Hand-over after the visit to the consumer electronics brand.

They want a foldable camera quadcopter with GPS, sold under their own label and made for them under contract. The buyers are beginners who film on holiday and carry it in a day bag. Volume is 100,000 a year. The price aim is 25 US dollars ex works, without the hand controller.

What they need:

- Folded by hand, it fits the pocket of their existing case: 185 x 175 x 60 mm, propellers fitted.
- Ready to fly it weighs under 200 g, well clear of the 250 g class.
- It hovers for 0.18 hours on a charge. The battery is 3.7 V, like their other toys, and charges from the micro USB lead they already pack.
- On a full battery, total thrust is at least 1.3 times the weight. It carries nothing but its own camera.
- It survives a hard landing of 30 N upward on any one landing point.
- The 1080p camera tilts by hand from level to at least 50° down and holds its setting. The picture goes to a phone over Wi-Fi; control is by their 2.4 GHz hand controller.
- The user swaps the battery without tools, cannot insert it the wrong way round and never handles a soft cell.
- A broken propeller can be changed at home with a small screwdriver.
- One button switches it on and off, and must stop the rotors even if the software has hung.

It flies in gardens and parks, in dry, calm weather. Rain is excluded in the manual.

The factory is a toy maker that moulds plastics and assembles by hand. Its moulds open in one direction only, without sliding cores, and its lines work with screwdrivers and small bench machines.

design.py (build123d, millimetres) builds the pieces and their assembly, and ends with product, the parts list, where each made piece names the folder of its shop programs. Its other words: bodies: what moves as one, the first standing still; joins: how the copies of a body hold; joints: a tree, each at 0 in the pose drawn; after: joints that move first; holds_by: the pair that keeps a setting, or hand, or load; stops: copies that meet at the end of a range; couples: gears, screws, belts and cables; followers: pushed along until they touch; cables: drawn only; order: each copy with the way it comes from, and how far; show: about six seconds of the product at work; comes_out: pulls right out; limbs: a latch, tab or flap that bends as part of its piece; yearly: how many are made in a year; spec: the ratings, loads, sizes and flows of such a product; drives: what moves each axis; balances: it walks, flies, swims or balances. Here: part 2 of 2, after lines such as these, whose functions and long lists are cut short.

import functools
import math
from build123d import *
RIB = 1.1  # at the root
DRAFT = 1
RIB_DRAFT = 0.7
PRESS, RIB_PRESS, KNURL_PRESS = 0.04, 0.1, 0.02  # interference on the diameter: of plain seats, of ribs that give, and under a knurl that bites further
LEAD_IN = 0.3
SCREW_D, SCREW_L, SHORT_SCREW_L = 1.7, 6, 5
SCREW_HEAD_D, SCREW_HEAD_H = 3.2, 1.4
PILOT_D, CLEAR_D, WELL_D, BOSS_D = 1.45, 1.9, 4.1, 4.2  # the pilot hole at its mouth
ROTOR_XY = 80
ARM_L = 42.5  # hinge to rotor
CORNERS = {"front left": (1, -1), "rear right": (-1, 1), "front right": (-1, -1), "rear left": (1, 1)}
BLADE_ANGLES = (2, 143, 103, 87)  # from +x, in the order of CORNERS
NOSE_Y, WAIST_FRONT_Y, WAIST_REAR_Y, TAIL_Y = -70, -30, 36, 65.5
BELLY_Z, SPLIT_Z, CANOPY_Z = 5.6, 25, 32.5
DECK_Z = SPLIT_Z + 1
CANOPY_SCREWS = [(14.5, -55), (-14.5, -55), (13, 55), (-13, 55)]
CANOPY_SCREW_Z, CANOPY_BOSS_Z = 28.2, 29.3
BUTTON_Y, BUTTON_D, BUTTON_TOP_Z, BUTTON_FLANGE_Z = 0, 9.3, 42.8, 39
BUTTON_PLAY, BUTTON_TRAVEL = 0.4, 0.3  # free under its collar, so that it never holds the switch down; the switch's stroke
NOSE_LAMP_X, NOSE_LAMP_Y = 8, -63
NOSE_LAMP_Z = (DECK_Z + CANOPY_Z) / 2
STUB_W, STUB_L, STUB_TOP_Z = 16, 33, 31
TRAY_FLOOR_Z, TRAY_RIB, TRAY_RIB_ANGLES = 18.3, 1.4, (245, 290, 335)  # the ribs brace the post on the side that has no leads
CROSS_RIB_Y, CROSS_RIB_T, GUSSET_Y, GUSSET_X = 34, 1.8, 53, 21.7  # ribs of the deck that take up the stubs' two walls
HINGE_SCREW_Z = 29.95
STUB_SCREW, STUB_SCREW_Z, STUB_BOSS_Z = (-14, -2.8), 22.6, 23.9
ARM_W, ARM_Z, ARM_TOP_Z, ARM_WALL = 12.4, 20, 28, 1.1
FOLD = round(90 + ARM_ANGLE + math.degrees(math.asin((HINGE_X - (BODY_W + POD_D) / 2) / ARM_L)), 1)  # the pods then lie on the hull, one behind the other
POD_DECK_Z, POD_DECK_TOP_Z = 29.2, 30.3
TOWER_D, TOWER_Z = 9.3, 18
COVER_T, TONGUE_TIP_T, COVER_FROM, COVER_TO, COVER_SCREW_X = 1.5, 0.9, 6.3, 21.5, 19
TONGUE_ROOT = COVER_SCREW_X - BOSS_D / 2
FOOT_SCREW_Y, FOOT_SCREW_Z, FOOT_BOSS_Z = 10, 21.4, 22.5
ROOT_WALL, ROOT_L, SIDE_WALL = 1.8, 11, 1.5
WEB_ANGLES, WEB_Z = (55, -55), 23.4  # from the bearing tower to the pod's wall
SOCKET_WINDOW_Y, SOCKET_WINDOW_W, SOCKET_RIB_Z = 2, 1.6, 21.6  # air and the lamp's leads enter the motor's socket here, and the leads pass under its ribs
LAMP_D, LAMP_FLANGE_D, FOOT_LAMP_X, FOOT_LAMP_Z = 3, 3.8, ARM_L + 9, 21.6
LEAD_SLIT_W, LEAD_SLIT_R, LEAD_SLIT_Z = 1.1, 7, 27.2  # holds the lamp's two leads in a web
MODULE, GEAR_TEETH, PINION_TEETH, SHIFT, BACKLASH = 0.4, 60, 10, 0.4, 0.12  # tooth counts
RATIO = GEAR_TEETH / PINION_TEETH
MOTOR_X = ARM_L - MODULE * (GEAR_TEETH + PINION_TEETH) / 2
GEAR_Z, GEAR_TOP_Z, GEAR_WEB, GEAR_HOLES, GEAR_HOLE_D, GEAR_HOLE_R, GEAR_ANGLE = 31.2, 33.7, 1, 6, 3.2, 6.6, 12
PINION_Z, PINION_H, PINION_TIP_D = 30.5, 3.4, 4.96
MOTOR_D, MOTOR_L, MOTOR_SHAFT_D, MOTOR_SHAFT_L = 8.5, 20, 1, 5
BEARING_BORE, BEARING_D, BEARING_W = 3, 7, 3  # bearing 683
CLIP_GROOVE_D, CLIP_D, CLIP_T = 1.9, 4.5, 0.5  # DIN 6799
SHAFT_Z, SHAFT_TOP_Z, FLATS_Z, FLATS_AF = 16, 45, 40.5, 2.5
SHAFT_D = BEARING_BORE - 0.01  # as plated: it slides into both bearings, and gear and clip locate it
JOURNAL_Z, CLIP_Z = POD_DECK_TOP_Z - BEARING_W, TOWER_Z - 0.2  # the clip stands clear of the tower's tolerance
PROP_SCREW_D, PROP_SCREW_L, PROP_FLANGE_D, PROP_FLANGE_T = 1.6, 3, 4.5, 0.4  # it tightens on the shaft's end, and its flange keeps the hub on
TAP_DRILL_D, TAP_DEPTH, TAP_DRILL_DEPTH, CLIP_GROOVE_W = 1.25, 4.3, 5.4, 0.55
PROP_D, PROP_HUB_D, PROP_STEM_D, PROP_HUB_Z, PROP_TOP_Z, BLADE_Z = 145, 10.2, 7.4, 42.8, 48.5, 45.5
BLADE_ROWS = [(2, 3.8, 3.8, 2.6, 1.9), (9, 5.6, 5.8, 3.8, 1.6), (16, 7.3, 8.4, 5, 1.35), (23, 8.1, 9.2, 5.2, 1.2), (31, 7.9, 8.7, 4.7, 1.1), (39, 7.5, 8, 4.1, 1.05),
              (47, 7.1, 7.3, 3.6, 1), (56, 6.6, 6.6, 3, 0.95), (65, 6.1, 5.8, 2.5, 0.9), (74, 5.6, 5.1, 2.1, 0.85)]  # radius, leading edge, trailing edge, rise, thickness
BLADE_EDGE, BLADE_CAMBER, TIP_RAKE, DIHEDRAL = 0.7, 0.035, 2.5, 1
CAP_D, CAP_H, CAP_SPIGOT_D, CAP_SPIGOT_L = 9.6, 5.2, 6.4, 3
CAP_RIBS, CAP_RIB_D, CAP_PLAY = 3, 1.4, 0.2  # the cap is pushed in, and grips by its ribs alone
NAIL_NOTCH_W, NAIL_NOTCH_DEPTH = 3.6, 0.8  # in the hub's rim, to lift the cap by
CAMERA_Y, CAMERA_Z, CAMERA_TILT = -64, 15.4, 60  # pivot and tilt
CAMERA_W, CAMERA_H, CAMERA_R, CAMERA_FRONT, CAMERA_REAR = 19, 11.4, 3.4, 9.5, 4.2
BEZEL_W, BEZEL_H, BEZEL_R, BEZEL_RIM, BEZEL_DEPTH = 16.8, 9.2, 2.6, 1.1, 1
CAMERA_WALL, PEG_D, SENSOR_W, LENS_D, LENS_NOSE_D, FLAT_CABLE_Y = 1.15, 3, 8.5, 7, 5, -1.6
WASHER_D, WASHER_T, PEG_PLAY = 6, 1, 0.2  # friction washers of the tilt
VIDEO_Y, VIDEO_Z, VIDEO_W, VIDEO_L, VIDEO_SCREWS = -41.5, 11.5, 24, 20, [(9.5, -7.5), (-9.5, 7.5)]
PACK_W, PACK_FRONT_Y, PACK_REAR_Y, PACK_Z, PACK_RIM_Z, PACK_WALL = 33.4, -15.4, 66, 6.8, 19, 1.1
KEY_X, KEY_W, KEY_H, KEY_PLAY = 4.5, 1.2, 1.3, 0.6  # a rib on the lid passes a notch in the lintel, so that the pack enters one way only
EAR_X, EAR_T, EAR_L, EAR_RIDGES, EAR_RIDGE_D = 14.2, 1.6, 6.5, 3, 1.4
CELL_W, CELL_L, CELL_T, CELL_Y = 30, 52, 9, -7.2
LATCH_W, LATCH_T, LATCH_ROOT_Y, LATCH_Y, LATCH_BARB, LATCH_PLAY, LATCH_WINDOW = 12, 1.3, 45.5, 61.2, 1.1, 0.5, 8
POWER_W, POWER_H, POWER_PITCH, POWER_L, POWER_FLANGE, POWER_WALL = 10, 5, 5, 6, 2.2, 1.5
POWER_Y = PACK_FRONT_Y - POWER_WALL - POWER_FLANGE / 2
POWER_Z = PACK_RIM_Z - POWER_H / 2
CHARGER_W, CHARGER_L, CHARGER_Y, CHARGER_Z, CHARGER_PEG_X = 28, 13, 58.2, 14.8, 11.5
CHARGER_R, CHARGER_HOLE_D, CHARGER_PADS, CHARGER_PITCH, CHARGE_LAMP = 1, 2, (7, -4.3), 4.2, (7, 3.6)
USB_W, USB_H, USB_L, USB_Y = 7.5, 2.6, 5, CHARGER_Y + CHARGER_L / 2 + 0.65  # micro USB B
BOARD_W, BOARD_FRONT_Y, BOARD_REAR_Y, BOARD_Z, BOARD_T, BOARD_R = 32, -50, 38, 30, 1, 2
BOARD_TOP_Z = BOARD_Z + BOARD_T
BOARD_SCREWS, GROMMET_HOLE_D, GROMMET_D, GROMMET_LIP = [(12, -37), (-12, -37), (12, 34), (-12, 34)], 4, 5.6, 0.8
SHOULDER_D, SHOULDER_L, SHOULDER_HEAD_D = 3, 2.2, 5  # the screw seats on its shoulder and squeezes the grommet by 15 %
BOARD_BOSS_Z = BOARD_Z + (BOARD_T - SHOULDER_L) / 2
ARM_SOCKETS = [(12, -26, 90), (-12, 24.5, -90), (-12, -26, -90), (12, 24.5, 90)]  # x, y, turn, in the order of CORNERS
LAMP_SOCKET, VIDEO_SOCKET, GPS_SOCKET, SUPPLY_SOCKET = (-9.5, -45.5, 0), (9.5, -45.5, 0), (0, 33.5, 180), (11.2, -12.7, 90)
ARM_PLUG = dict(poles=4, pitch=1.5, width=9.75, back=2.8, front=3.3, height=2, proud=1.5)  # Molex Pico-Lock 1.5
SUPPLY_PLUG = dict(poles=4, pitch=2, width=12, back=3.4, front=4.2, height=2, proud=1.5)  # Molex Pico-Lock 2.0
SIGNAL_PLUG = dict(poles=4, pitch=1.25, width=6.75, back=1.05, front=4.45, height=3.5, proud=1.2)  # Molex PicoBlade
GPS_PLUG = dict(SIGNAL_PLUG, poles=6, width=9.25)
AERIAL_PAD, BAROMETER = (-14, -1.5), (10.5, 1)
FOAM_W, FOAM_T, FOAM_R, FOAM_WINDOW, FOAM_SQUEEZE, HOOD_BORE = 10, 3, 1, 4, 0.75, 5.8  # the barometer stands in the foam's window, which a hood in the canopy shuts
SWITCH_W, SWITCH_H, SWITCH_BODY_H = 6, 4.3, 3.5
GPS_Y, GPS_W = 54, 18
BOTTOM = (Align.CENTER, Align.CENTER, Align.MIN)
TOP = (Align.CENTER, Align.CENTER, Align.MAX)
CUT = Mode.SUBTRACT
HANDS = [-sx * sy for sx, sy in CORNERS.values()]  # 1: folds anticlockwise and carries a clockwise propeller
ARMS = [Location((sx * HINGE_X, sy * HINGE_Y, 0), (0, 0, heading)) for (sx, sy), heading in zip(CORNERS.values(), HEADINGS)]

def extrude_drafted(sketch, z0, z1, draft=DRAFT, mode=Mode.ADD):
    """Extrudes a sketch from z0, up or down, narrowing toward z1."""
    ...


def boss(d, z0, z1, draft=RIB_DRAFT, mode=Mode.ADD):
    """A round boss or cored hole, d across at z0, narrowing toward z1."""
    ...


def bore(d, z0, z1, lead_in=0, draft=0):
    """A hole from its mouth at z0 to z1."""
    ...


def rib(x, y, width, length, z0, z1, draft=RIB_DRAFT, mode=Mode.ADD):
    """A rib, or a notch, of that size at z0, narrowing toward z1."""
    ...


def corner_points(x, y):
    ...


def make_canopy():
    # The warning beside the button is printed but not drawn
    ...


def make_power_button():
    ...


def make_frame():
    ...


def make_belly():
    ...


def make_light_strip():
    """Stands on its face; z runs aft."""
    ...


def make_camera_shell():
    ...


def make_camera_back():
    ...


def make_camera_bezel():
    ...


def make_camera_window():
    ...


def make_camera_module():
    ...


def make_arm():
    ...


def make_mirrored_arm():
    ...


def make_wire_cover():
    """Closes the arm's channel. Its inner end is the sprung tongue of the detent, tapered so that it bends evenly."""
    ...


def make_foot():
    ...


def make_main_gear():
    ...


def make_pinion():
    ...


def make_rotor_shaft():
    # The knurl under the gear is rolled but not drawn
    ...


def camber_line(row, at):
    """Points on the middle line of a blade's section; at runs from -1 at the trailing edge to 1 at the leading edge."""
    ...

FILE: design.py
def blade_section(row):
    stations = (-1, -0.5, 0, 0.5, 1)
    swell = [(BLADE_EDGE + (row[4] - BLADE_EDGE) * (1 - u * u) * (1 + 0.3 * u)) / 2 for u in stations]
    upper, lower = ([p + Vector(0, 0, way * t) for p, t in zip(camber_line(row, stations), swell)] for way in (1, -1))
    return Face(Wire([Edge.make_spline(upper, parameters=list(stations)), Edge.make_line(upper[-1], lower[-1]),
                      Edge.make_spline(lower[::-1], parameters=list(stations)), Edge.make_line(lower[0], upper[0])]))


@functools.cache
def make_anticlockwise_propeller():
    tip, (_, lead, trail, *_) = PROP_D / 2, BLADE_ROWS[-1]
    with BuildPart() as blade:
        loft([blade_section(row) for row in BLADE_ROWS])
        with BuildSketch(Plane.XY.offset(PROP_HUB_Z - 2)):  # the raked, rounded tip
            with BuildLine():
                Spline((tip - TIP_RAKE - 3, lead + 1), (tip - TIP_RAKE, lead - 1.2), (tip - 0.8, 0), (tip - 0.15, 1 - trail), (tip - 1.5, -trail - 1))
                Polyline((tip - 1.5, -trail - 1), (tip + 3, -trail - 1), (tip + 3, lead + 1), (tip - TIP_RAKE - 3, lead + 1))
            make_face()
        extrude(amount=10, mode=CUT)
    with BuildPart() as propeller:
        with BuildSketch(Plane.XZ):
            hub, stem, foot = PROP_HUB_D / 2, PROP_STEM_D / 2, GEAR_TOP_Z
            Polygon((0, foot), (stem - 0.1, foot), (stem + 0.05, PROP_HUB_Z - 1), (hub - 0.1, PROP_HUB_Z), (hub, BLADE_Z), (hub - 0.1, PROP_TOP_Z), (0, PROP_TOP_Z), align=None)
        revolve()
        add(blade.part)
        add(blade.part.rotate(Axis.Z, 180))
        bore(BEARING_BORE + 0.2, foot, FLATS_Z + 0.4, LEAD_IN, RIB_DRAFT)
        with BuildSketch(Plane.XY.offset(FLATS_Z)):  # takes the shaft's flats
            Circle(SHAFT_D / 2 + 0.04)
            Rectangle(BEARING_BORE + 1, FLATS_AF + 0.1, mode=Mode.INTERSECT)
        extrude(amount=SHAFT_TOP_Z - FLATS_Z, mode=CUT)
        bore(CAP_SPIGOT_D, PROP_TOP_Z, SHAFT_TOP_Z, 0.25)
        rib(0, 0, NAIL_NOTCH_W, PROP_HUB_D + 1, PROP_TOP_Z, PROP_TOP_Z - NAIL_NOTCH_DEPTH, 5, CUT)
    return propeller.part


@functools.cache
def make_clockwise_propeller():
    with BuildPart() as propeller:
        add(make_anticlockwise_propeller())
        mirror(about=Plane.XZ, mode=Mode.REPLACE)
    return propeller.part


def make_propeller_cap():
    radius = CAP_D / 2
    with BuildPart() as cap:
        with BuildSketch(Plane.XZ):
            with BuildLine():
                Polyline((0, CAP_H), (0, 0), (radius, 0), (radius, CAP_H - radius))
                RadiusArc((radius, CAP_H - radius), (0, CAP_H), -radius)
            make_face()
        revolve()
        boss(CAP_SPIGOT_D - CAP_PLAY, 0, -CAP_SPIGOT_L)
        with PolarLocations((CAP_SPIGOT_D + RIB_PRESS - CAP_RIB_D) / 2, CAP_RIBS):
            boss(CAP_RIB_D, 0, 0.6 - CAP_SPIGOT_L, 0)
            boss(CAP_RIB_D, 0.6 - CAP_SPIGOT_L, 0.1 - CAP_SPIGOT_L, 30)  # lead-in
        bore(CAP_SPIGOT_D - 2.1, -CAP_SPIGOT_L, CAP_H - 2, draft=DRAFT)
    return cap.part


# ---- Battery pack


def pack_outline(inset=0):
    with BuildSketch() as plan:
        with Locations((0, (PACK_FRONT_Y + PACK_REAR_Y) / 2)):
            RectangleRounded(PACK_W - 2 * inset, PACK_REAR_Y - PACK_FRONT_Y - 2 * inset, 2 - inset)
    return plan.sketch


@functools.cache
def pack_openings():
    with BuildPart() as openings:
        rib(0, PACK_FRONT_Y + 1.6, POWER_W + 0.4, 5, PACK_RIM_Z + 1, POWER_Z - POWER_H / 2)
        rib(0, PACK_REAR_Y - 0.5, USB_W + 0.8, 2.4, PACK_RIM_Z + 1, CHARGER_Z + 0.7)
    return openings.part


@functools.cache
def make_battery_tray():
    floor = PACK_Z + PACK_WALL
    with BuildPart() as tray:
        extrude_drafted(pack_outline(), PACK_RIM_Z, PACK_Z, RIB_DRAFT)
        chamfer(tray.edges().group_by(Axis.Z)[0], 0.4)
        for side in (1, -1):  # ridged ears to draw it by, well clear of the charging plug
            rib(side * EAR_X, PACK_REAR_Y + (EAR_L - 1) / 2, EAR_T, EAR_L + 1, PACK_RIM_Z, floor)
            with Locations((side * (EAR_X + EAR_T / 2), PACK_REAR_Y + EAR_L / 2 + 0.4)), GridLocations(0, EAR_RIDGE_D + 0.6, 1, EAR_RIDGES):
                boss(EAR_RIDGE_D, PACK_RIM_Z, floor)
        extrude_drafted(pack_outline(PACK_WALL), PACK_RIM_Z, floor, RIB_DRAFT, CUT)
        rib(0, (LATCH_ROOT_Y + LATCH_Y) / 2, LATCH_W + 1, LATCH_Y - LATCH_ROOT_Y + 1, floor, PACK_Z + LATCH_T, 30)  # the tongue is thicker than the floor
        rib(0, PACK_FRONT_Y + 3.05, PACK_W - PACK_WALL - 0.3, RIB + 0.2, floor, PACK_RIM_Z - 1.5)  # behind the socket's flange
        add(pack_openings(), mode=CUT)
        with Locations((CHARGER_PEG_X, CHARGER_Y), (-CHARGER_PEG_X, CHARGER_Y)):  # posts of the charger board
            boss(3.2, floor, CHARGER_Z)
            rib(0, -CHARGER_L / 4, RIB + 0.1, CHARGER_L / 2, floor, CHARGER_Z)  # takes the push of the charging plug
            boss(CHARGER_HOLE_D - 0.15, CHARGER_Z, CHARGER_Z + BOARD_T + 0.6)
        with BuildSketch(Plane.XY.offset(PACK_Z)):  # frees the latch's tongue
            with Locations((0, LATCH_ROOT_Y)):
                Rectangle(LATCH_W + 2.2, LATCH_Y - LATCH_ROOT_Y + 1.1, align=(Align.CENTER, Align.MIN))
                Rectangle(LATCH_W, LATCH_Y - LATCH_ROOT_Y, align=(Align.CENTER, Align.MIN), mode=CUT)
        extrude(amount=LATCH_T, mode=CUT)
        with BuildSketch(Plane.YZ):
            Polygon((LATCH_Y - 5, PACK_Z), (LATCH_Y - 2, PACK_Z - LATCH_BARB), (LATCH_Y, PACK_Z - LATCH_BARB), (LATCH_Y, PACK_Z), align=None)
        extrude(amount=LATCH_W / 2, both=True)
    return tray.part


def make_battery_lid():
    with BuildPart() as lid:
        with BuildSketch(Plane.XY.offset(PACK_RIM_Z)):
            add(pack_outline())
        extrude(amount=PACK_WALL)
        with BuildSketch(Plane.XY.offset(PACK_RIM_Z + PACK_WALL)):  # key
            with Locations((KEY_X, (PACK_FRONT_Y + PACK_REAR_Y) / 2)):
                SlotOverall(PACK_REAR_Y - PACK_FRONT_Y - 1, KEY_W, rotation=90)
        extrude(amount=KEY_H, taper=DRAFT)
        for side in (1, -1):  # tongues that locate it for welding
            rib(side * (PACK_W / 2 - PACK_WALL - 0.65), (PACK_FRONT_Y + PACK_REAR_Y) / 2, 1.2, PACK_REAR_Y - PACK_FRONT_Y - 2 * PACK_WALL - 1.6, PACK_RIM_Z, PACK_RIM_Z - 1.2)
            with Locations((side * CHARGER_PEG_X, CHARGER_Y + 2.8)):  # keep the charger board on its pegs
                boss(1.8, PACK_RIM_Z, CHARGER_Z + BOARD_T)
        with Locations((CHARGE_LAMP[0], CHARGER_Y + CHARGE_LAMP[1])):  # the charge lamp shows here
            bore(2, PACK_RIM_Z + PACK_WALL, PACK_RIM_Z)
    return lid.part


# ---- Boards, bare


def make_flight_board():
    with BuildPart() as board:
        with BuildSketch():
            with Locations((0, (BOARD_FRONT_Y + BOARD_REAR_Y) / 2)):
                RectangleRounded(BOARD_W, BOARD_REAR_Y - BOARD_FRONT_Y, BOARD_R)
            with Locations(*BOARD_SCREWS):
                Circle(GROMMET_HOLE_D / 2, mode=CUT)
        extrude(amount=BOARD_T)
    return board.part


def make_charger_board():
    with BuildPart() as board:
        with BuildSketch():
            RectangleRounded(CHARGER_W, CHARGER_L, CHARGER_R)
            with Locations((CHARGER_PEG_X, 0), (-CHARGER_PEG_X, 0)):
                Circle(CHARGER_HOLE_D / 2, mode=CUT)
        extrude(amount=BOARD_T)
    return board.part


def make_barometer_foam():
    with BuildPart() as foam:
        with BuildSketch():
            RectangleRounded(FOAM_W, FOAM_W, FOAM_R)
            RectangleRounded(FOAM_WINDOW, FOAM_WINDOW, FOAM_R / 2, mode=CUT)
        extrude(amount=FOAM_T)
    return foam.part


# ---- Bought parts


def make_screw(length):
    """Pan head thread-forming screw with a cross recess."""
    with BuildPart() as screw:
        with BuildSketch(Plane.XZ):
            Polygon((0, -length), (0.15, -length), (SCREW_D / 2, 0.8 * SCREW_D - length), (SCREW_D / 2, 0), (0, 0), align=None)
        revolve()
        add(screw_head())
    return screw.part


def screw_head():
    with BuildPart() as head:
        Cylinder(SCREW_HEAD_D / 2, SCREW_HEAD_H - 0.1, align=BOTTOM)
        fillet(head.edges().group_by(Axis.Z)[-1], 0.6)
        for plane in (Plane.XZ, Plane.YZ):
            with BuildSketch(plane):
                Polygon((-0.3, 0.5), (0.3, 0.5), (0.95, SCREW_HEAD_H), (-0.95, SCREW_HEAD_H), align=None)
            extrude(amount=0.2, both=True, mode=CUT)
    return head.part


def make_shoulder_screw():
    with BuildPart() as screw:
        add(make_screw(SHORT_SCREW_L))
        split(bisect_by=Plane.XY, keep=Keep.BOTTOM)
        boss(SHOULDER_D, 0, SHOULDER_L, 0)
        boss(SHOULDER_HEAD_D, SHOULDER_L, SHOULDER_L + 0.4, 0)
        add(Pos(Z=SHOULDER_L) * screw_head())
    return screw.part


def make_propeller_screw():
    with BuildPart() as screw:
        Cylinder(PROP_SCREW_D / 2, PROP_SCREW_L, align=TOP)
        chamfer(screw.edges().group_by(Axis.Z)[0], 0.2)
        boss(PROP_FLANGE_D, 0, PROP_FLANGE_T, 0)
        add(screw_head())
    return screw.part


def make_ring(outside, inside, height):
    with BuildPart() as ring:
        with BuildSketch():
            Circle(outside / 2)
            Circle(inside / 2, mode=CUT)
        extrude(amount=height)
    return ring.part


def make_shaft_clip():
    with BuildPart() as clip:
        with BuildSketch():
            Circle(CLIP_D / 2)
            Circle(CLIP_GROOVE_D / 2, mode=CUT)
            Polygon((0, 0.8), (0.6, 0.8), (CLIP_D / 2, 1.2), (CLIP_D / 2, -1.2), (0.6, -0.8), (0, -0.8), align=None, mode=CUT)
        extrude(amount=CLIP_T)
    return clip.part


def make_motor_can():
    with BuildPart() as can:
        Cylinder(MOTOR_D / 2, MOTOR_L, align=TOP)
        fillet(can.edges().group_by(Axis.Z)[-1], 0.4)
        boss(3, 0, 0.5, 0)  # nose of the front bearing
        bore(MOTOR_D - 1, -MOTOR_L, 0.4 - MOTOR_L)  # the brush cap lies inside the rim
        bore(MOTOR_SHAFT_D + 0.06, 0.5, 2 - MOTOR_L)
    return can.part


def make_motor_shaft():
    # The knurl under the pinion is not drawn
    with BuildPart() as shaft:
        boss(MOTOR_SHAFT_D, MOTOR_SHAFT_L, 3 - MOTOR_L, 0)
        chamfer(shaft.edges().group_by(Axis.Z)[-1], 0.1)
    return shaft.part


def make_lamp():
    with BuildPart() as lamp:
        boss(LAMP_D, 0, 5.15, 0)
        fillet(lamp.edges().group_by(Axis.Z)[-1], 1.45)
        boss(LAMP_FLANGE_D, 0, 1, 0)
        with Locations((1.25, 0), (-1.25, 0)):
            Box(0.5, 0.5, 4, align=TOP)
    return lamp.part


def make_grommet():
    with BuildPart() as grommet:
        boss(GROMMET_HOLE_D, 0, BOARD_T, 0)
        boss(GROMMET_D, 0, -GROMMET_LIP, 0)
        boss(GROMMET_D, BOARD_T, BOARD_T + GROMMET_LIP, 0)
        bore(SHOULDER_D, -GROMMET_LIP, BOARD_T + GROMMET_LIP)
    return grommet.part


def plug_nose(width, front, height, play):
    with BuildPart() as nose:
        with Locations((0, -front, height / 2)):
            Box(width - 1.2 + play, 0.65 * front, height - 1.2 + play, align=(Align.CENTER, Align.MIN, Align.CENTER))
            Box(width / 3 + play, 0.65 * front, height / 2, align=(Align.CENTER, Align.MIN, Align.MIN))  # key
    return nose.part


def make_socket(poles, pitch, width, back, front, height, proud):
    """Side entry; the poles lie side by side along x, and the mouth faces -y."""
    with BuildPart() as socket:
        with Locations((0, (back - front) / 2)):
            Box(width, back + front, height, align=BOTTOM)
        add(plug_nose(width, front, height, 0), mode=CUT)
    return socket.part


def make_plug(poles, pitch, width, back, front, height, proud):
    with BuildPart() as plug:
        add(plug_nose(width, front, height, PRESS))
        with Locations((0, -front - proud / 2, height / 2)):
            Box(width - 0.2, proud, height - 0.8)
    return plug.part


def make_switch_body():
    with BuildPart() as body:
        Box(SWITCH_W, SWITCH_W, SWITCH_BODY_H, align=BOTTOM)
        with GridLocations(7.5, 4.5, 2, 2):
            Box(1.6, 0.7, 0.3, align=BOTTOM)
        bore(3.7, SWITCH_BODY_H, SWITCH_BODY_H - 0.8 - BUTTON_TRAVEL)
    return body.part


def make_switch_plunger():
    with BuildPart() as plunger:
        boss(3.5, SWITCH_BODY_H - 0.8, SWITCH_H, 0)
        chamfer(plunger.edges().group_by(Axis.Z)[-1], 0.15)
    return plunger.part


def make_video_board():
    with BuildPart() as board:
        Box(VIDEO_W, VIDEO_L, 0.8, align=BOTTOM)
        with Locations((0, 1.5, 0.8)):
            Box(13, 12, 1.8, align=BOTTOM)  # shield
        with Locations((0, 2 - VIDEO_L / 2, 0.8)):
            Box(9, 3.5, 1.2, align=BOTTOM)  # flat cable's socket
        with Locations(*VIDEO_SCREWS):
            bore(CLEAR_D, 0.8, 0)
    return board.part


def make_gps_receiver():
    with BuildPart() as receiver:
        Box(GPS_W - 3, GPS_W - 3, 2, align=BOTTOM)  # shield
        with Locations((0, 0, 2)):
            Box(GPS_W, GPS_W, 0.8, align=BOTTOM)
        with BuildSketch(Plane.XY.offset(2.8)):
            RectangleRounded(15, 15, 1.5)  # ceramic patch
        extrude(amount=4)
    return receiver.part


def make_cell():
    with BuildPart() as cell:
        with Locations((0, 4.5, 0)):
            Box(CELL_W, CELL_L - 4.5, CELL_T, align=(Align.CENTER, Align.MIN, Align.MIN))
        fillet(cell.edges().filter_by(Axis.Y), 0.3 * CELL_T)
        with Locations((0, 2.25, CELL_T / 2 + 1)):
            Box(CELL_W - 1.5, 4.5, 3.6)  # protection board under its tape
    return cell.part


def blades(play):
    with BuildPart() as pair:
        with Locations((POWER_PITCH / 2, 0), (-POWER_PITCH / 2, 0)):
            Box(0.6 + play, 5 + play, 2.8 + play, align=(Align.CENTER, Align.MIN, Align.CENTER))
    return pair.part


def make_battery_plug():
    with BuildPart() as plug:
        face = PACK_FRONT_Y - POWER_Y - 0.1
        with Locations((0, face - POWER_L / 2)):
            Box(POWER_W, POWER_L, POWER_H)
        with Locations((0, 0, 0.5)):
            Box(POWER_W + 3, POWER_FLANGE, POWER_H + 1)  # flange
        add(Pos(Y=face) * blades(0))
    return plug.part


def make_battery_socket():
    with BuildPart() as socket:
        Box(POWER_W, POWER_L, POWER_H, align=(Align.CENTER, Align.MIN, Align.CENTER))
        with Locations((0, 1.7)):
            Box(POWER_W + 3, 1.15, POWER_H)  # flange
        add(blades(0.04), mode=CUT)
    return socket.part


def make_usb_socket():
    with BuildPart() as socket:
        with BuildSketch(Plane.XZ):
            half = USB_W / 2
            Polygon((-half, 0), (half, 0), (half, 1.5), (half - 1, USB_H), (1 - half, USB_H), (-half, 1.5), align=None)
        extrude(amount=USB_L)
        with BuildSketch(Plane.XZ):
            half -= 0.3
            Polygon((-half, 0.35), (half, 0.35), (half, 1.4), (half - 0.8, USB_H - 0.35), (0.8 - half, USB_H - 0.35), (-half, 1.4), align=None)
            with Locations((0, 1)):
                Rectangle(5, 0.6, mode=CUT)  # tongue
        extrude(amount=3.6, mode=CUT)
    return socket.part


# ---- Places

CAMERA = Location((0, CAMERA_Y, CAMERA_Z), (90, 0, 0))
PODS = [arm * Pos(ARM_L, 0) for arm in ARMS]
ROTORS = [Pos(sx * ROTOR_XY, sy * ROTOR_XY) * Rot(Z=angle) for (sx, sy), angle in zip(CORNERS.values(), BLADE_ANGLES)]
MOTORS = [arm * Pos(MOTOR_X, 0, POD_DECK_Z) for arm in ARMS]
BEARINGS = [pod * Pos(Z=z) for z in (JOURNAL_Z, TOWER_Z) for pod in PODS]
FOOT_LAMPS = [arm * Pos(FOOT_LAMP_X, 0, FOOT_LAMP_Z) * Rot(180, 0, 90) for arm in ARMS]
NOSE_LAMPS = [Location((x, NOSE_LAMP_Y, NOSE_LAMP_Z), (90, 0, 0)) for x in (NOSE_LAMP_X, -NOSE_LAMP_X)]
ARM_PLUGS = [Location((x, y, BOARD_TOP_Z), (0, 0, turn)) for x, y, turn in ARM_SOCKETS]
SIGNAL_PLUGS = [Location((x, y, BOARD_TOP_Z), (0, 0, turn)) for x, y, turn in (LAMP_SOCKET, VIDEO_SOCKET)]
GPS_PLACE, SUPPLY_PLACE = [Location((x, y, BOARD_TOP_Z), (0, 0, turn)) for x, y, turn in (GPS_SOCKET, SUPPLY_SOCKET)]
UPWARD = Rot(X=180)  # a screw that is driven from below

if __name__ == "__main__":
    screw, short_screw, shoulder_screw, lamp = make_screw(SCREW_L), make_screw(SHORT_SCREW_L), make_shoulder_screw(), make_lamp()
    cover, foot, gear, pinion, shaft, cap = make_wire_cover(), make_foot(), make_main_gear(), make_pinion(), make_rotor_shaft(), make_propeller_cap()
    outer_ring, inner_ring, washer = make_ring(BEARING_D, 4.4, BEARING_W), make_ring(4.3, BEARING_BORE, BEARING_W), make_ring(WASHER_D, PEG_D, WASHER_T)
    can, motor_shaft, clip, propeller_screw, grommet = make_motor_can(), make_motor_shaft(), make_shaft_clip(), make_propeller_screw(), make_grommet()
    arm_socket, arm_plug, signal_socket, signal_plug = make_socket(**ARM_PLUG), make_plug(**ARM_PLUG), make_socket(**SIGNAL_PLUG), make_plug(**SIGNAL_PLUG)
    assembly = Compound(children=[
        Location() * make_belly(),  # Belly-1
        Location() * make_frame(),  # Frame-1
        Location() * make_canopy(),  # Canopy-1

        Location((0, BUTTON_Y, 0)) * make_power_button(),  # Power button-1
        Location((0, NOSE_Y + 0.1, NOSE_LAMP_Z), (-90, 0, 0)) * make_light_strip(),  # Light strip-1
        CAMERA * make_camera_shell(),  # Camera shell-1
        CAMERA * make_camera_back(),  # Camera back-1
        CAMERA * Pos(Z=CAMERA_FRONT - BEZEL_DEPTH) * make_camera_bezel(),  # Camera bezel-1
        CAMERA * Pos(Z=CAMERA_FRONT - BEZEL_DEPTH) * make_camera_window(),  # Camera window-1
        CAMERA * make_camera_module(),  # Camera module-1
        *[CAMERA * Location((side * CAMERA_W / 2, 0, 0), (0, side * 90, 0)) * washer for side in (1, -1)],  # Friction washer
        *[place * make_arm() for place in ARMS[:2]],  # Arm
        *[place * make_mirrored_arm() for place in ARMS[2:]],  # Mirrored arm
        *[place * cover for place in ARMS],  # Wire cover
        *[place * foot for place in ARMS],  # Foot
        *[place * outer_ring for place in BEARINGS],  # Bearing outer ring
        *[place * inner_ring for place in BEARINGS],  # Bearing inner ring
        *[place * can for place in MOTORS],  # Motor can
        *[place * motor_shaft for place in MOTORS],  # Motor shaft
        *[place * Pos(MOTOR_X, 0, PINION_Z) * Rot(Z=180 / PINION_TEETH) * pinion for place in ARMS],  # Pinion
        *[place * Rot(Z=GEAR_ANGLE) * gear for place in PODS],  # Main gear
        *[place * shaft for place in ROTORS],  # Rotor shaft
        *[place * Pos(Z=CLIP_Z - CLIP_T) * Rot(Z=180) * clip for place in PODS],  # Shaft clip
        *[place * make_clockwise_propeller() for place in ROTORS[:2]],  # Clockwise propeller
        *[place * make_anticlockwise_propeller() for place in ROTORS[2:]],  # Anticlockwise propeller
        *[place * Pos(Z=SHAFT_TOP_Z) * propeller_screw for place in ROTORS],  # Propeller screw
        *[place * Pos(Z=PROP_TOP_Z) * cap for place in ROTORS],  # Propeller cap
        *[place * lamp for place in FOOT_LAMPS],  # Foot lamp
        *[place * lamp for place in NOSE_LAMPS],  # Nose lamp
        Location((0, 0, BOARD_Z)) * make_flight_board(),  # Flight board-1
        *[Location((x, y, BOARD_Z)) * grommet for x, y in BOARD_SCREWS],  # Grommet
        Location((*BAROMETER, BOARD_TOP_Z)) * make_barometer_foam(),  # Barometer foam-1
        Location((0, BUTTON_Y, BOARD_TOP_Z)) * make_switch_body(),  # Switch body-1
        Location((0, BUTTON_Y, BOARD_TOP_Z)) * make_switch_plunger(),  # Switch plunger-1
        *[place * arm_socket for place in ARM_PLUGS],  # Arm socket
        *[place * arm_plug for place in ARM_PLUGS],  # Arm plug
        *[place * signal_socket for place in SIGNAL_PLUGS],  # Signal socket
        *[place * signal_plug for place in SIGNAL_PLUGS],  # Signal plug
        GPS_PLACE * make_socket(**GPS_PLUG),  # GPS socket-1
        GPS_PLACE * make_plug(**GPS_PLUG),  # GPS plug-1
        SUPPLY_PLACE * make_socket(**SUPPLY_PLUG),  # Supply socket-1
        SUPPLY_PLACE * make_plug(**SUPPLY_PLUG),  # Supply plug-1
        Location((0, VIDEO_Y, VIDEO_Z)) * make_video_board(),  # Video board-1
        Location((0, GPS_Y, DECK_Z)) * make_gps_receiver(),  # GPS receiver-1
        Location((0, POWER_Y, POWER_Z)) * make_battery_plug(),  # Battery plug-1
        Location() * make_battery_tray(),  # Battery tray-1
        Location() * make_battery_lid(),  # Battery lid-1
        Location((0, CELL_Y, PACK_Z + PACK_WALL)) * make_cell(),  # Cell-1
        Location((0, PACK_FRONT_Y, POWER_Z)) * make_battery_socket(),  # Battery socket-1
        Location((0, CHARGER_Y, CHARGER_Z)) * make_charger_board(),  # Charger board-1
        Location((0, USB_Y, CHARGER_Z + BOARD_T)) * make_usb_socket(),  # USB socket-1
        *[place * Pos(Z=HINGE_SCREW_Z) * screw for place in ARMS],  # Hinge screw
        *[Location((p.X, p.Y, STUB_SCREW_Z)) * UPWARD * screw for p in corner_points(*STUB_SCREW)],  # Stub screw
        *[Location((x, y, CANOPY_SCREW_Z)) * UPWARD * screw for x, y in CANOPY_SCREWS],  # Canopy screw
        *[Location((x, y, BOARD_BOSS_Z)) * shoulder_screw for x, y in BOARD_SCREWS],  # Board screw
        *[place * Pos(COVER_SCREW_X, 0, ARM_Z) * UPWARD * screw for place in ARMS],  # Cover screw
        *[place * Pos(0, y, FOOT_SCREW_Z) * UPWARD * screw for place in PODS for y in (FOOT_SCREW_Y, -FOOT_SCREW_Y)],  # Foot screw
        *[Location((x, y + VIDEO_Y, VIDEO_Z + 0.8)) * short_screw for x, y in VIDEO_SCREWS],  # Video screw
    ])


def moulded(name, material="ABS", finish="#2b2b2d plastic"):
    return {name: {"folder": name.lower().replace(" ", "_"), "material": material, "finish": finish}}


PIECES = {
    **moulded("Belly"), **moulded("Frame"), **moulded("Canopy", finish="#3a3a3c plastic"), **moulded("Power button", finish="#3a3a3c plastic"),
    **moulded("Light strip", "PC", "#16296e plastic"),
    **moulded("Camera shell"), **moulded("Camera back"), **moulded("Camera bezel", finish="chrome"), **moulded("Camera window", "acrylic", "#171a22 plastic"),
    **moulded("Arm", "PC/ABS"), **moulded("Mirrored arm", "PC/ABS"), **moulded("Foot", finish="#151517 plastic"),
    "Wire cover": {"folder": "wire_cover", "material": "acetal (POM)", "finish": "#2b2b2d plastic", "flexible": True},
    **moulded("Main gear", "acetal (POM)"), **moulded("Pinion", "PA6", "#151517 plastic"),
    **moulded("Clockwise propeller", "PP", "#38383b plastic"), **moulded("Anticlockwise propeller", "PP", "#38383b plastic"), **moulded("Propeller cap", finish="chrome"),
    **moulded("Battery tray"), **moulded("Battery lid"),
    "Rotor shaft": {"folder": "rotor_shaft", "material": "bolt steel 23MnB4", "finish": "nickel", "threads": [{"male": False, "d": PROP_SCREW_D, "pitch": 0.35, "from": [0, 0, SHAFT_TOP_Z], "to": [0, 0, SHAFT_TOP_Z - TAP_DEPTH]}]},
    "Flight board": {"folder": "flight_board", "material": "FR4", "finish": "green plastic"},
    "Charger board": {"folder": "charger_board", "material": "FR4", "finish": "green plastic"},
    "Barometer foam": {"folder": "barometer_foam", "material": "foam", "finish": "black foam"},
    "Bearing outer ring": {"bought": "BEARING 683", "grams": 0.32},
    "Bearing inner ring": {"bought": "BEARING 683", "grams": 0.13},
    "Shaft clip": {"bought": "DIN6799 1.9"},
    "Propeller screw": {"bought": "washer head machine screw M1.6 x 3, cross recess, flange 4.5", "material": "steel, zinc plated", "finish": "zinc steel", "grams": 0.13,
                        "threads": [{"male": True, "d": PROP_SCREW_D, "pitch": 0.35, "from": [0, 0, 0], "to": [0, 0, -PROP_SCREW_L]}]},
    **{f"{place} screw": {"bought": "TAPPING 1.7x6"} for place in ("Hinge", "Stub", "Canopy", "Cover", "Foot")},
    "Board screw": {"bought": "shoulder tapping screw for dampers, cross recess, thread 1.7 x 5, shoulder 3 x 2.2, head 5", "material": "steel, nickel plated", "finish": "nickel", "grams": 0.3,
                    "threads": [{"male": True, "d": SCREW_D, "pitch": -0.765, "from": [0, 0, 0], "to": [0, 0, -SHORT_SCREW_L]}]},
    "Video screw": {"bought": "TAPPING 1.7x5"},
    "Motor can": {"bought": "coreless motor 8.5 x 20, knurled shaft 1, 3.7 V, 53000 rpm, in clockwise and anticlockwise pairs", "material": "steel, nickel plated", "finish": "nickel", "grams": 5},
    "Motor shaft": {"bought": "coreless motor 8.5 x 20, knurled shaft 1, 3.7 V, 53000 rpm, in clockwise and anticlockwise pairs", "material": "stainless steel", "finish": "steel", "grams": 0.18},
    "Foot lamp": {"bought": "LED 3", "finish": "clear"},
    "Nose lamp": {"bought": "LED 3", "finish": "clear"},
    "Camera module": {"bought": "camera module 1080p with 7 mm lens and flat cable, 3.3 V 0.3 W", "material": "plastic", "finish": "#5a5462 plastic", "grams": 0.9},
    "Video board": {"bought": "Wi-Fi video transmitter module with printed aerial and its own converter, 3.7 V 0.7 W", "material": "FR4", "finish": "blue plastic", "grams": 2.2},
    "GPS receiver": {"bought": "GPS and compass module 18 x 18 with ceramic patch, UART and I2C on 6 leads, 2.7 to 3.6 V 0.1 W", "material": "ceramic", "finish": "#c9a988 plastic", "grams": 4.5},
    "Cell": {"bought": "lithium polymer pouch cell 903052, 3.7 V, 1500 mAh, 15 C, with 15 A protection board and thermistor", "material": "foil pouch, lithium polymer", "finish": "silver foil", "grams": 28},
    "Battery plug": {"bought": "blade battery plug, 2 poles, 15 A", "material": "PA6 and brass", "finish": "black plastic", "grams": 0.6},
    "Battery socket": {"bought": "blade battery socket, 2 poles, 15 A", "material": "PA6 and brass", "finish": "black plastic", "grams": 0.6},
    "USB socket": {"bought": "micro USB B socket, 5 V 1.8 A", "material": "stainless steel", "finish": "nickel", "grams": 0.25},
    "Grommet": {"bought": "silicone damping grommet M3 for a 4 mm hole in a 1 mm board", "material": "silicone", "finish": "orange rubber", "grams": 0.04},
    "Friction washer": {"bought": "silicone flat washer 3 x 6 x 1", "material": "silicone", "finish": "black rubber", "grams": 0.03},
    "Switch body": {"bought": "tactile switch 6 x 6 x 4.3, surface mount, 1.6 N", "material": "plastic", "finish": "black plastic", "grams": 0.2},
    "Switch plunger": {"bought": "tactile switch 6 x 6 x 4.3, surface mount, 1.6 N", "material": "plastic", "finish": "black plastic", "grams": 0.03},
    "Arm socket": {"bought": "Molex Pico-Lock socket 504050, 4 poles, 3 A", "material": "PA6", "finish": "black plastic", "grams": 0.15},
    "Arm plug": {"bought": "Molex Pico-Lock plug 504051, 4 poles, 3 A", "material": "PA6", "finish": "black plastic", "grams": 0.1},
    "Signal socket": {"bought": "Molex PicoBlade socket 53048, 4 poles, 1 A", "material": "PA6", "finish": "white plastic", "grams": 0.1},
    "Signal plug": {"bought": "Molex PicoBlade plug 51021, 4 poles, 1 A", "material": "PA6", "finish": "white plastic", "grams": 0.07},
    "GPS socket": {"bought": "Molex PicoBlade socket 53048, 6 poles, 1 A", "material": "PA6", "finish": "white plastic", "grams": 0.14},
    "GPS plug": {"bought": "Molex PicoBlade plug 51021, 6 poles, 1 A", "material": "PA6", "finish": "white plastic", "grams": 0.1},
    "Supply socket": {"bought": "Molex Pico-Lock socket 205338, 4 poles in two pairs, 11 A", "material": "PA6", "finish": "black plastic", "grams": 0.25},
    "Supply plug": {"bought": "Molex Pico-Lock plug 205341, 4 poles in two pairs, 11 A", "material": "PA6", "finish": "black plastic", "grams": 0.15},
}

NAMES, NUMBERS = list(CORNERS), (1, 2, 3, 4)
ARM_COPIES = ["Arm-1", "Arm-2", "Mirrored arm-1", "Mirrored arm-2"]
PROPELLERS = ["Clockwise propeller-1", "Clockwise propeller-2", "Anticlockwise propeller-1", "Anticlockwise propeller-2"]
UP, DOWN = [0, 0, 1], [0, 0, -1]
ASIDE = [(100, 90), (90, 40), (20, 130), (60, 170)]  # how far its own propeller and its neighbour's are turned before one arm folds
PARKED, STOWED = (-24, -63, -76, -60), (75, 36, 83, 99)  # the propellers before and after all four fold together
RUN = 1440


def copies(name, *numbers):
    return [f"{name}-{n}" for n in numbers]


def point(place, x=0, y=0, z=0):
    return [round(v, 3) for v in (place * Pos(x, y, z)).position]


def way(place, x=0, y=0, z=0):
    return [round(b - a, 4) for a, b in zip(point(place), point(place, x, y, z))]


def put(names, come_from=UP, travel=45):
    return {"put": names if isinstance(names, list) else [names], "from": come_from, "travel": travel}


def arm_steps(i):
    n, arm = i + 1, ARMS[i]
    return [
        {"group": f"spindle {n}", "steps": [{"put": [f"Rotor shaft-{n}"]}, put(f"Main gear-{n}")]},
        {"group": f"motor {n}", "steps": [{"put": [f"Motor can-{n}", f"Motor shaft-{n}"]}, put(f"Pinion-{n}")]},
        {"group": f"arm {n}", "steps": [
            {"put": [ARM_COPIES[i]]},
            put([f"Bearing outer ring-{n}", f"Bearing inner ring-{n}"]),
            put([f"Bearing outer ring-{n + 4}", f"Bearing inner ring-{n + 4}"], DOWN),
            put(f"@spindle {n}"),
            put(f"Shaft clip-{n}", way(arm, 1), 20),
            put(f"Foot lamp-{n}", DOWN),  # its leads and the motor's are laid while pod and channel lie open
            put(f"@motor {n}", DOWN),
            put(f"Wire cover-{n}", DOWN),
            put(f"Cover screw-{n}", DOWN),
            put(f"Foot-{n}", DOWN),
            put(copies("Foot screw", 2 * n - 1, 2 * n), DOWN)]},
    ]


def cable(d, colour, *stations):
    """A silicone-insulated lead through (body, point) or (body, point, direction)."""
    points = [Vector(*station[1]) for station in stations]
    ways = [sum(((b - a).normalized() for a, b in zip(near, near[1:])), Vector()) for near in (points[max(k - 1, 0):k + 2] for k in range(len(points)))]
    rounded = lambda v: [round(c, 3) for c in v]
    return {"d": d, "finish": f"{colour} silicone", "through": [[s[0], rounded(p), rounded((Vector(*s[2]) if len(s) > 2 else w).normalized())] for s, p, w in zip(stations, points, ways)]}


def pole(place, plug, number):
    """Where a lead enters its plug."""
    return "hull", point(place, (number - (plug["poles"] + 1) / 2) * plug["pitch"], -plug["front"] - plug["proud"], plug["height"] / 2), way(place, 0, 1)


def arm_leads(i):
    """Motor and lamp leads: along the arm, down beside the hub into the lower fork plate, and up through the stub. Folding slackens them."""
    arm, hand, (sx, sy) = ARMS[i], HANDS[i], CORNERS[NAMES[i]]
    local = lambda body: lambda x, y, z, *to: (body, point(arm, x, y * hand, z), *([way(arm, to[0], to[1] * hand, to[2])] if to else []))
    on_arm, on_hull = local(f"{NAMES[i]} arm"), local("hull")
    about = lambda x, r, angle, z: on_arm(x + r * math.cos(math.radians(angle)), r * math.sin(math.radians(angle)), z)
    brushes, tray, gap = POD_DECK_Z - MOTOR_L + 0.4, TRAY_FLOOR_Z + 0.7, MOTOR_D / 2 + 0.75
    starts = [[on_arm(MOTOR_X, 1.7 * s, brushes, 0, 0, -1), on_arm(MOTOR_X - gap / 2, 1.1 * s, brushes - 3.1), on_arm(MOTOR_X - gap, 0.45 * s, brushes - 0.4, 0, 0, 1),
               on_arm(MOTOR_X - gap, 0.45 * s, ARM_Z + 1 - 0.45 * s, 0, 0, 1)] for s in (-1, 1)]
    # The lamp's leads leave its socket by the slit, are pinched in the web, and go through a window and under the ribs of the motor's socket
    starts += [[on_arm(FOOT_LAMP_X, 1.25 * s, FOOT_LAMP_Z + 4 - 0.2 * (s + 1), 0, 1, 0.3 - 0.3 * s), on_arm(FOOT_LAMP_X - 0.2, 2.9, LEAD_SLIT_Z - 1.3 - 0.5 * s, -0.3, 1, 0), on_arm(FOOT_LAMP_X - 2, 4.3, LEAD_SLIT_Z - 1.2 - 0.4 * s),
                about(ARM_L, LEAD_SLIT_R, WEB_ANGLES[0], LEAD_SLIT_Z - 0.9 - 0.3 * s), about(ARM_L, LEAD_SLIT_R - 0.8, 105, WEB_Z + 1.8 - 0.3 * s),
                on_arm(MOTOR_X + 7, SOCKET_WINDOW_Y, SOCKET_RIB_Z + 1.2 - 0.3 * s), about(MOTOR_X, gap, 29, SOCKET_RIB_Z - 0.4 - 0.3 * s),
                *[about(MOTOR_X, gap, angle, SOCKET_RIB_Z - 0.9 - 0.3 * s) for angle in (60, 95, 130)], about(MOTOR_X, gap + 0.5, 158, SOCKET_RIB_Z - 0.3 - 0.3 * s)] for s in (1, -1)]
    # The gears reverse the turn: a clockwise propeller takes an anticlockwise motor (white on plus), an anticlockwise one a clockwise motor (red on plus)
    leads, colours = [], (("white", "black") if hand > 0 else ("red", "blue")) + ("yellow", "green")
    for number, (start, lane, level, d, colour) in enumerate(zip(starts, (0, 0.85, 1.55, 2.1), (4.9, 4, 2.2, 2.9), (0.8, 0.8, 0.5, 0.5), colours), 1):
        end, ring = pole(ARM_PLUGS[i], ARM_PLUG, number), 4.3 + lane
        leads.append(cable(d, colour, *start, on_arm(COVER_SCREW_X + 2.6, 1.6 + 0.2 * lane, ARM_Z + level - 0.2), on_arm(COVER_SCREW_X - 0.4, 2.8, ARM_Z + level, -1, 0, 0), on_arm(ROOT_L, 1.7 + lane, ARM_Z + 4),
                           on_arm(6.4, 1.6 + lane, ARM_Z + 2.7), on_arm(4.3, 2 + lane, ARM_Z - 0.1),
                           on_arm(0.2 * ring, 0.98 * ring, tray), on_hull(-0.75 * ring, 2.7 + 0.4 * lane, tray), on_hull(-STUB_W / 2, 0.9 + lane, tray), on_hull(-14, 1.2 + lane, tray + 0.4),
                           on_hull(-21, 1.2 + lane, ARM_Z + 3.5), on_hull(-26.5, 1.2 + lane, DECK_Z + 1.6),
                           ("hull", (sx * (19.6 - 0.8 * lane), sy * CROSS_RIB_Y, BOARD_Z + 0.2), (0, -sy, 0.15)), ("hull", (sx * 20, end[1][1] + sy * 2.4, end[1][2] - 0.7)), end))
    return leads


def hull_leads():
    lamps, video = SIGNAL_PLUGS
    fore, aft, colours = (0, -1, 0), (0, 1, 0), ("red", "black", "yellow", "white", "green", "blue")
    cell_z, over_cell, socket_y = PACK_Z + PACK_WALL + CELL_T / 2 + 1, PACK_RIM_Z - 0.8, VIDEO_Y - VIDEO_L / 2 + 0.3
    # The camera's flat cable rises through the niche's notch into a loop over the video board, which pays out the tilt
    leads = [cable(0.3, "brown", ("camera", point(CAMERA, 0, FLAT_CABLE_Y), aft), ("camera", point(CAMERA, 0, FLAT_CABLE_Y, -CAMERA_REAR - CAMERA_WALL), aft),
                   ("hull", (0, socket_y, CAMERA_Z + 5), aft), ("hull", (0, socket_y + 3.5, CAMERA_Z + 2.6), DOWN), ("hull", (0, socket_y, VIDEO_Z + 4.1), fore),
                   ("hull", (0, socket_y - 1.6, VIDEO_Z + 2.8), DOWN), ("hull", (0, socket_y, VIDEO_Z + 1.5), aft)),
             cable(0.8, "black", ("hull", (*AERIAL_PAD, BOARD_TOP_Z), UP), ("hull", (-16.5, AERIAL_PAD[1] - 1, BOARD_TOP_Z + 3.8)), ("hull", (-19.5, AERIAL_PAD[1] - 6, BOARD_TOP_Z + 4), fore), ("hull", (-19.5, -25, BOARD_TOP_Z + 4)))]
    for s, colour in zip((1, -1), colours):
        pad_x, pad_y = CHARGER_PADS[0] + s * CHARGER_PITCH / 2, CHARGER_Y + CHARGER_PADS[1]
        leads += [
            cable(1.7, colour, ("battery", (s * POWER_W / 2, PACK_FRONT_Y + 4.7, POWER_Z - 1), (s, 0.1, -0.3)), ("battery", (s * 10.5, CELL_Y, cell_z), (0.5 * s, 1, -0.2))),
            cable(0.8, colour, ("battery", (s * 7, CELL_Y + 1.2, cell_z + 1.8), UP), ("battery", (s * 7, CELL_Y + 4.6, over_cell), aft),
                  ("battery", (pad_x, pad_y - 2.6, over_cell), aft), ("battery", (pad_x, pad_y, CHARGER_Z + BOARD_T), DOWN))]
    # Two leads from each blade of the battery plug swing round through the deck's window to the supply plug
    for number, (s, up) in enumerate(((1, 1), (1, -1), (-1, 1), (-1, -1)), 1):
        end, back, z = pole(SUPPLY_PLACE, SUPPLY_PLUG, number), PACK_FRONT_Y - 0.1 - POWER_L, POWER_Z + 0.7 * up
        (x, y, top), swing = end[1], 5.4 - 0.8 * s
        leads.append(cable(1.3, colours[s < 0], ("hull", (s * POWER_PITCH / 2, back, z), fore), ("hull", (s * POWER_PITCH / 2 + swing, back - swing, z + 1), (1, 0, 0.15)),
                           ("hull", (x + 1.2 - 0.5 * s, back - 2.4, SPLIT_Z - 3.4 - 1.1 * number)), ("hull", (x + 4.2, y, top - 4.4), UP), end))
    for number, colour in enumerate(colours[:4], 1):
        x, lamp = (number - 2.5) * SIGNAL_PLUG["pitch"], NOSE_LAMPS[number < 3]
        across = [("hull", (0, NOSE_LAMP_Y + 7.3 + x, NOSE_LAMP_Z + 3))] if number > 2 else []
        _, start, _ = pole(video, SIGNAL_PLUG, number)
        leads += [
            cable(0.5, colours[(number - 1) % 2], ("hull", point(lamp, 1.25 * (-1) ** number, 0, -4), aft), *across, pole(lamps, SIGNAL_PLUG, number)),
            cable(0.5, colour, ("hull", (VIDEO_W / 2 - 3 + x, VIDEO_Y, VIDEO_Z + 0.8), UP), ("hull", (7 + x, VIDEO_Y - 6, ARM_Z - 1)), ("hull", (6.5 + x, start[1] - 1.6, DECK_Z)),
                  ("hull", (start[0] - 1, start[1] - 2.2, BOARD_Z + 0.5)), pole(video, SIGNAL_PLUG, number))]
    for number, colour in enumerate(colours, 1):
        end = pole(GPS_PLACE, GPS_PLUG, number)
        leads.append(cable(0.5, colour, ("hull", (end[1][0], GPS_Y - GPS_W / 2, DECK_Z + 2.4), fore), end))
    return leads


def plug_step(name, place, draw):
    return {"put": [name], "path": [way(place, 0, -draw), [0, 0, 20]]}


product = {
    "name": "Folding GPS camera quadcopter",
    "yearly": 100000,
    "pieces": PIECES,
    "balances": True,
    "bodies": {
        "hull": ["Belly-1", "Frame-1", "Canopy-1"],
        **{f"{name} arm": [ARM_COPIES[n - 1], f"Wire cover-{n}", f"Cover screw-{n}", f"Foot-{n}", f"Foot lamp-{n}", f"Motor can-{n}",
                           *copies("Foot screw", 2 * n - 1, 2 * n), *copies("Bearing outer ring", n, n + 4)] for name, n in zip(NAMES, NUMBERS)},
        **{f"{name} rotor": [f"Rotor shaft-{n}", f"Main gear-{n}", f"Shaft clip-{n}", PROPELLERS[n - 1], f"Propeller screw-{n}", f"Propeller cap-{n}",
                             *copies("Bearing inner ring", n, n + 4)] for name, n in zip(NAMES, NUMBERS)},
        **{f"{name} armature": [f"Motor shaft-{n}", f"Pinion-{n}"] for name, n in zip(NAMES, NUMBERS)},
        "camera": [f"Camera {part}-1" for part in ("shell", "back", "bezel", "window", "module")] + copies("Friction washer", 1, 2),
        "button": ["Power button-1"],
        "plunger": ["Switch plunger-1"],
        "battery": ["Battery tray-1", "Battery lid-1", "Cell-1", "Battery socket-1", "Charger board-1", "USB socket-1"],
    },
    "joins": [
        # The battery's lid is welded by ultrasound, along an energy director that is not drawn
        *[join for n in NUMBERS for join in (
            [f"Bearing outer ring-{n}", ARM_COPIES[n - 1], "press"], [f"Bearing outer ring-{n + 4}", ARM_COPIES[n - 1], "press"],
            [f"Motor can-{n}", ARM_COPIES[n - 1], "press"], [f"Pinion-{n}", f"Motor shaft-{n}", "press"],
            [f"Main gear-{n}", f"Rotor shaft-{n}", "press"], [f"Shaft clip-{n}", f"Rotor shaft-{n}", "snap"],
            [f"Propeller cap-{n}", PROPELLERS[n - 1], "press"], [f"Propeller screw-{n}", f"Rotor shaft-{n}", "glue"], [f"Foot lamp-{n}", ARM_COPIES[n - 1], "glue"],
            [f"Arm socket-{n}", "Flight board-1", "solder"], [f"Arm plug-{n}", f"Arm socket-{n}", "press"])],
        *[join for kind, n in (("Signal", 1), ("Signal", 2), ("GPS", 1), ("Supply", 1))
          for join in ([f"{kind} socket-{n}", "Flight board-1", "solder"], [f"{kind} plug-{n}", f"{kind} socket-{n}", "press"])],
        *[[lamp, "Light strip-1", "glue"] for lamp in copies("Nose lamp", 1, 2)],
        *[[f"Camera {part}-1", "Camera shell-1", "glue"] for part in ("back", "bezel", "window")],
        ["Switch body-1", "Flight board-1", "solder"], ["Barometer foam-1", "Flight board-1", "glue"], ["GPS receiver-1", "Frame-1", "glue"],
        ["Battery lid-1", "Battery tray-1", "weld"], ["Cell-1", "Battery tray-1", "glue"],
        ["USB socket-1", "Charger board-1", "solder"],
    ],
    "joints": [
        *[{"name": f"{name} fold", "type": "hinge", "on": "hull", "moves": f"{name} arm", "at": point(ARMS[i], z=ARM_Z), "axis": [0, 0, HANDS[i]], "range": [0, FOLD],
           "after": {f"{name} rotor": ASIDE[i][0], f"{NAMES[3 - i]} rotor": ASIDE[i][1]}, "holds_by": [f"Wire cover-{i + 1}", "Belly-1"]} for i, name in enumerate(NAMES)],
        *[{"name": f"{name} rotor", "type": "hinge", "on": f"{name} arm", "moves": f"{name} rotor", "at": point(PODS[i], z=POD_DECK_Z), "axis": [0, 0, -HANDS[i]]} for i, name in enumerate(NAMES)],
        *[{"name": f"{name} motor", "type": "hinge", "on": f"{name} arm", "moves": f"{name} armature", "at": point(MOTORS[i]), "axis": [0, 0, -HANDS[i]]} for i, name in enumerate(NAMES)],
        {"name": "camera tilt", "type": "hinge", "on": "hull", "moves": "camera", "at": point(CAMERA), "axis": [1, 0, 0], "range": [0, CAMERA_TILT], "holds_by": ["Friction washer-1", "Belly-1"]},
        {"name": "power button", "type": "slide", "on": "hull", "moves": "button", "at": [0, BUTTON_Y, BUTTON_FLANGE_Z], "axis": DOWN, "range": [-BUTTON_PLAY, BUTTON_TRAVEL], "holds_by": ["Power button-1", "Switch plunger-1"]},
        {"name": "switch", "type": "slide", "on": "hull", "moves": "plunger", "at": [0, BUTTON_Y, BOARD_TOP_Z], "axis": DOWN, "range": [0, BUTTON_TRAVEL], "holds_by": ["Switch plunger-1", "Switch body-1"]},
        {"name": "battery", "type": "slide", "on": "hull", "moves": "battery", "at": [0, TAIL_Y, POWER_Z], "axis": [0, 1, 0], "range": [0, PACK_REAR_Y - PACK_FRONT_Y],
         "comes_out": True, "after": {"battery latch": 5}, "holds_by": ["battery latch", "Belly-1"]},
    ],
    "limbs": [
        *[{"name": f"{name} detent", "of": f"Wire cover-{n}", "box": [[COVER_FROM - 1, -ARM_W / 2, ARM_Z - 1], [TONGUE_ROOT, ARM_W / 2, ARM_Z + COVER_T + 1]],
           "at": point(ARMS[n - 1], TONGUE_ROOT, 0, ARM_Z + COVER_T / 2), "axis": way(ARMS[n - 1], 0, 1), "range": [0, 4.4]} for name, n in zip(NAMES, NUMBERS)],
        {"name": "battery latch", "of": "Battery tray-1", "box": [[-LATCH_W / 2 - 0.5, LATCH_ROOT_Y, PACK_Z - 2], [LATCH_W / 2 + 0.5, LATCH_Y + 0.5, PACK_Z + LATCH_T + 0.5]],
         "at": [0, LATCH_ROOT_Y, PACK_Z + LATCH_T / 2], "axis": [1, 0, 0], "range": [0, 5.4]},
    ],
    "followers": [{"joint": f"{name} detent", "between": [f"{name} detent", "Belly-1"], "toward": -1} for name in NAMES]
                 + [{"joint": "switch", "between": ["Switch plunger-1", "Power button-1"], "toward": -1}],
    "stops": [
        *[stop for name, arm in zip(NAMES, ARM_COPIES) for stop in ({"joint": f"{name} fold", "at": at, "between": [arm, "Frame-1"]} for at in (0, FOLD))],
        *[{"joint": "camera tilt", "at": at, "between": ["Camera shell-1", "Frame-1"]} for at in (0, CAMERA_TILT)],
        {"joint": "power button", "at": -BUTTON_PLAY, "between": ["Power button-1", "Canopy-1"]},
        {"joint": "switch", "at": BUTTON_TRAVEL, "between": ["Switch plunger-1", "Switch body-1"]},
        {"joint": "battery", "at": 0, "between": ["Battery tray-1", "Belly-1"]},
    ],
    "couples": [{"follows": f"{name} motor", "drive": f"{name} rotor", "ratio": -RATIO, "between": [f"Pinion-{n}", f"Main gear-{n}"]} for name, n in zip(NAMES, NUMBERS)],
    # Hovering: 5100 rpm, 0.43 N a rotor, 0.93 mN m and 1.6 A at the motor. Flat out on a full cell: 6300 rpm, 0.65 N, 1.4 mN m and 2.4 A. The gears are 6 to 1, at 90 %.
    "drives": [{"joint": f"{name} rotor", "by": [f"Motor can-{n}", f"Motor shaft-{n}"], "rated": 0.005, "peak": 0.0075, "speed": 37800} for name, n in zip(NAMES, NUMBERS)],
    # VBAT, 3.7 V, 7 A hovering and 10 A flat out: cell, its protection board (the fuse), blade socket and plug, four 1.3 mm leads and the supply plug to the flight board's main switch.
    #   Stop: each press of the button flips a MAX16054 latch, which turns the main switch (SiS415DNT) on or off without the processor. Motors, lamps and video hang behind that switch.
    # VSW, the switched rail. Each motor (2.4 A flat out): a low-side CSD16327Q3 with a 3 A flyback diode, pull-down and 20 milliohm shunt, poles 1 and 2 of the arm plug, two 0.8 mm leads through stub and hinge.
    #     The processor reads each shunt every millisecond, holds the channel to the plug's 3 A, and stops all four if one stays there for 0.3 s: a blocked rotor would draw 7 A.
    #   Foot and nose lamps (10 mA each): a resistor each and one common transistor; poles 3 and 4 of the arm plug, and the lamp plug.
    #   Video board and camera (0.3 A): through a choke and the video plug to the board's own converter, and on by the flat cable.
    # 2.8 V logic, 0.1 A: a regulator with 60 mV of dropout, on VBAT and enabled by VSW. With 45 milliohm in cell and leads VBAT is 3.25 V flat out at half charge, and the processor lands at 3.05 V.
    #   It feeds processor, inertial sensor, barometer, radio and, by the six-pole plug (supply, UART, I2C), the GPS receiver and its compass.
    # USB, 5 V, 0.3 A: the pack's own charger board, two 0.8 mm leads to the cell's protection board.
    "cables": [*[lead for i in range(4) for lead in arm_leads(i)], *hull_leads()],
    "order": [
        *[step for i in range(4) for step in arm_steps(i)],
        {"group": "camera", "steps": [{"put": ["Camera shell-1"]}, put("Camera module-1", [0, 1, 0]), put("Camera back-1", [0, 1, 0]), put("Camera bezel-1", [0, -1, 0]), put("Camera window-1", [0, -1, 0]),
                                      put("Friction washer-1", [1, 0, 0]), put("Friction washer-2", [-1, 0, 0])]},
        {"group": "board", "steps": [{"put": ["Flight board-1"]}, put(["Switch body-1", "Switch plunger-1"]), put([*copies("Arm socket", *NUMBERS), *copies("Signal socket", 1, 2), "GPS socket-1", "Supply socket-1"]),
                                     put(copies("Grommet", *NUMBERS)), put("Barometer foam-1")]},
        {"group": "strip", "steps": [{"put": ["Light strip-1"]}, put(copies("Nose lamp", 1, 2), [0, 1, 0])]},
        {"group": "canopy", "steps": [{"put": ["Canopy-1"]}, put("Power button-1", DOWN)]},
        {"group": "charger", "steps": [{"put": ["Charger board-1"]}, put("USB socket-1")]},
        {"group": "battery", "steps": [{"put": ["Battery tray-1"]}, put(["Cell-1", "Battery socket-1"]), put("@charger"), put("Battery lid-1")]},
        {"put": ["Belly-1"]},
        put(["Video board-1", "Battery plug-1"]),
        put(copies("Video screw", 1, 2)),
        put("@camera"),
        *[put(f"@arm {n}") for n in NUMBERS],
        put("Frame-1"),
        put(copies("Hinge screw", *NUMBERS)),
        put(copies("Stub screw", *NUMBERS), DOWN),
        put("@board"),
        put(copies("Board screw", *NUMBERS)),
        put("GPS receiver-1"),
        put("@strip"),
        *[plug_step(f"Arm plug-{n}", place, 2.6) for n, place in zip(NUMBERS, ARM_PLUGS)],
        *[plug_step(f"Signal plug-{n}", place, 3.2) for n, place in zip(NUMBERS, SIGNAL_PLUGS)],
        plug_step("GPS plug-1", GPS_PLACE, 3.2),
        plug_step("Supply plug-1", SUPPLY_PLACE, 3),
        put("@canopy"),
        put(copies("Canopy screw", *NUMBERS), DOWN),
        put(PROPELLERS),
        put(copies("Propeller screw", *NUMBERS)),
        put(copies("Propeller cap", *NUMBERS)),
        put("@battery", [0, 1, 0], 90),
    ],
    "show": [
        {"move": {f"{name} rotor": turn for name, turn in zip(NAMES, PARKED)}, "seconds": 0.4},
        {"move": {**{f"{name} fold": FOLD for name in NAMES}, **{f"{name} rotor": turn for name, turn in zip(NAMES, STOWED)}}, "seconds": 1.3},
        {"move": {**{f"{name} fold": 0 for name in NAMES}, **{f"{name} rotor": turn for name, turn in zip(NAMES, PARKED)}}, "seconds": 1.3},
        {"move": {"camera tilt": CAMERA_TILT, "power button": BUTTON_TRAVEL}, "seconds": 0.6},
        {"move": {"camera tilt": 0, "power button": 0}, "light": True, "seconds": 0.6},
        {"move": {f"{name} rotor": RUN for name in NAMES}, "seconds": 2.5, "steady": True},
    ],
    "spec": {"grams": 160, "volts": 3.7, "run_hours": 0.18,
             "loads": [{"on": PROPELLERS[0], "newtons": 0.65, "way": UP, "at": point(PODS[0], z=SHAFT_TOP_Z)}, {"on": "Foot-1", "newtons": 30, "way": UP, "at": point(ARMS[0], MOTOR_X)}]},
}
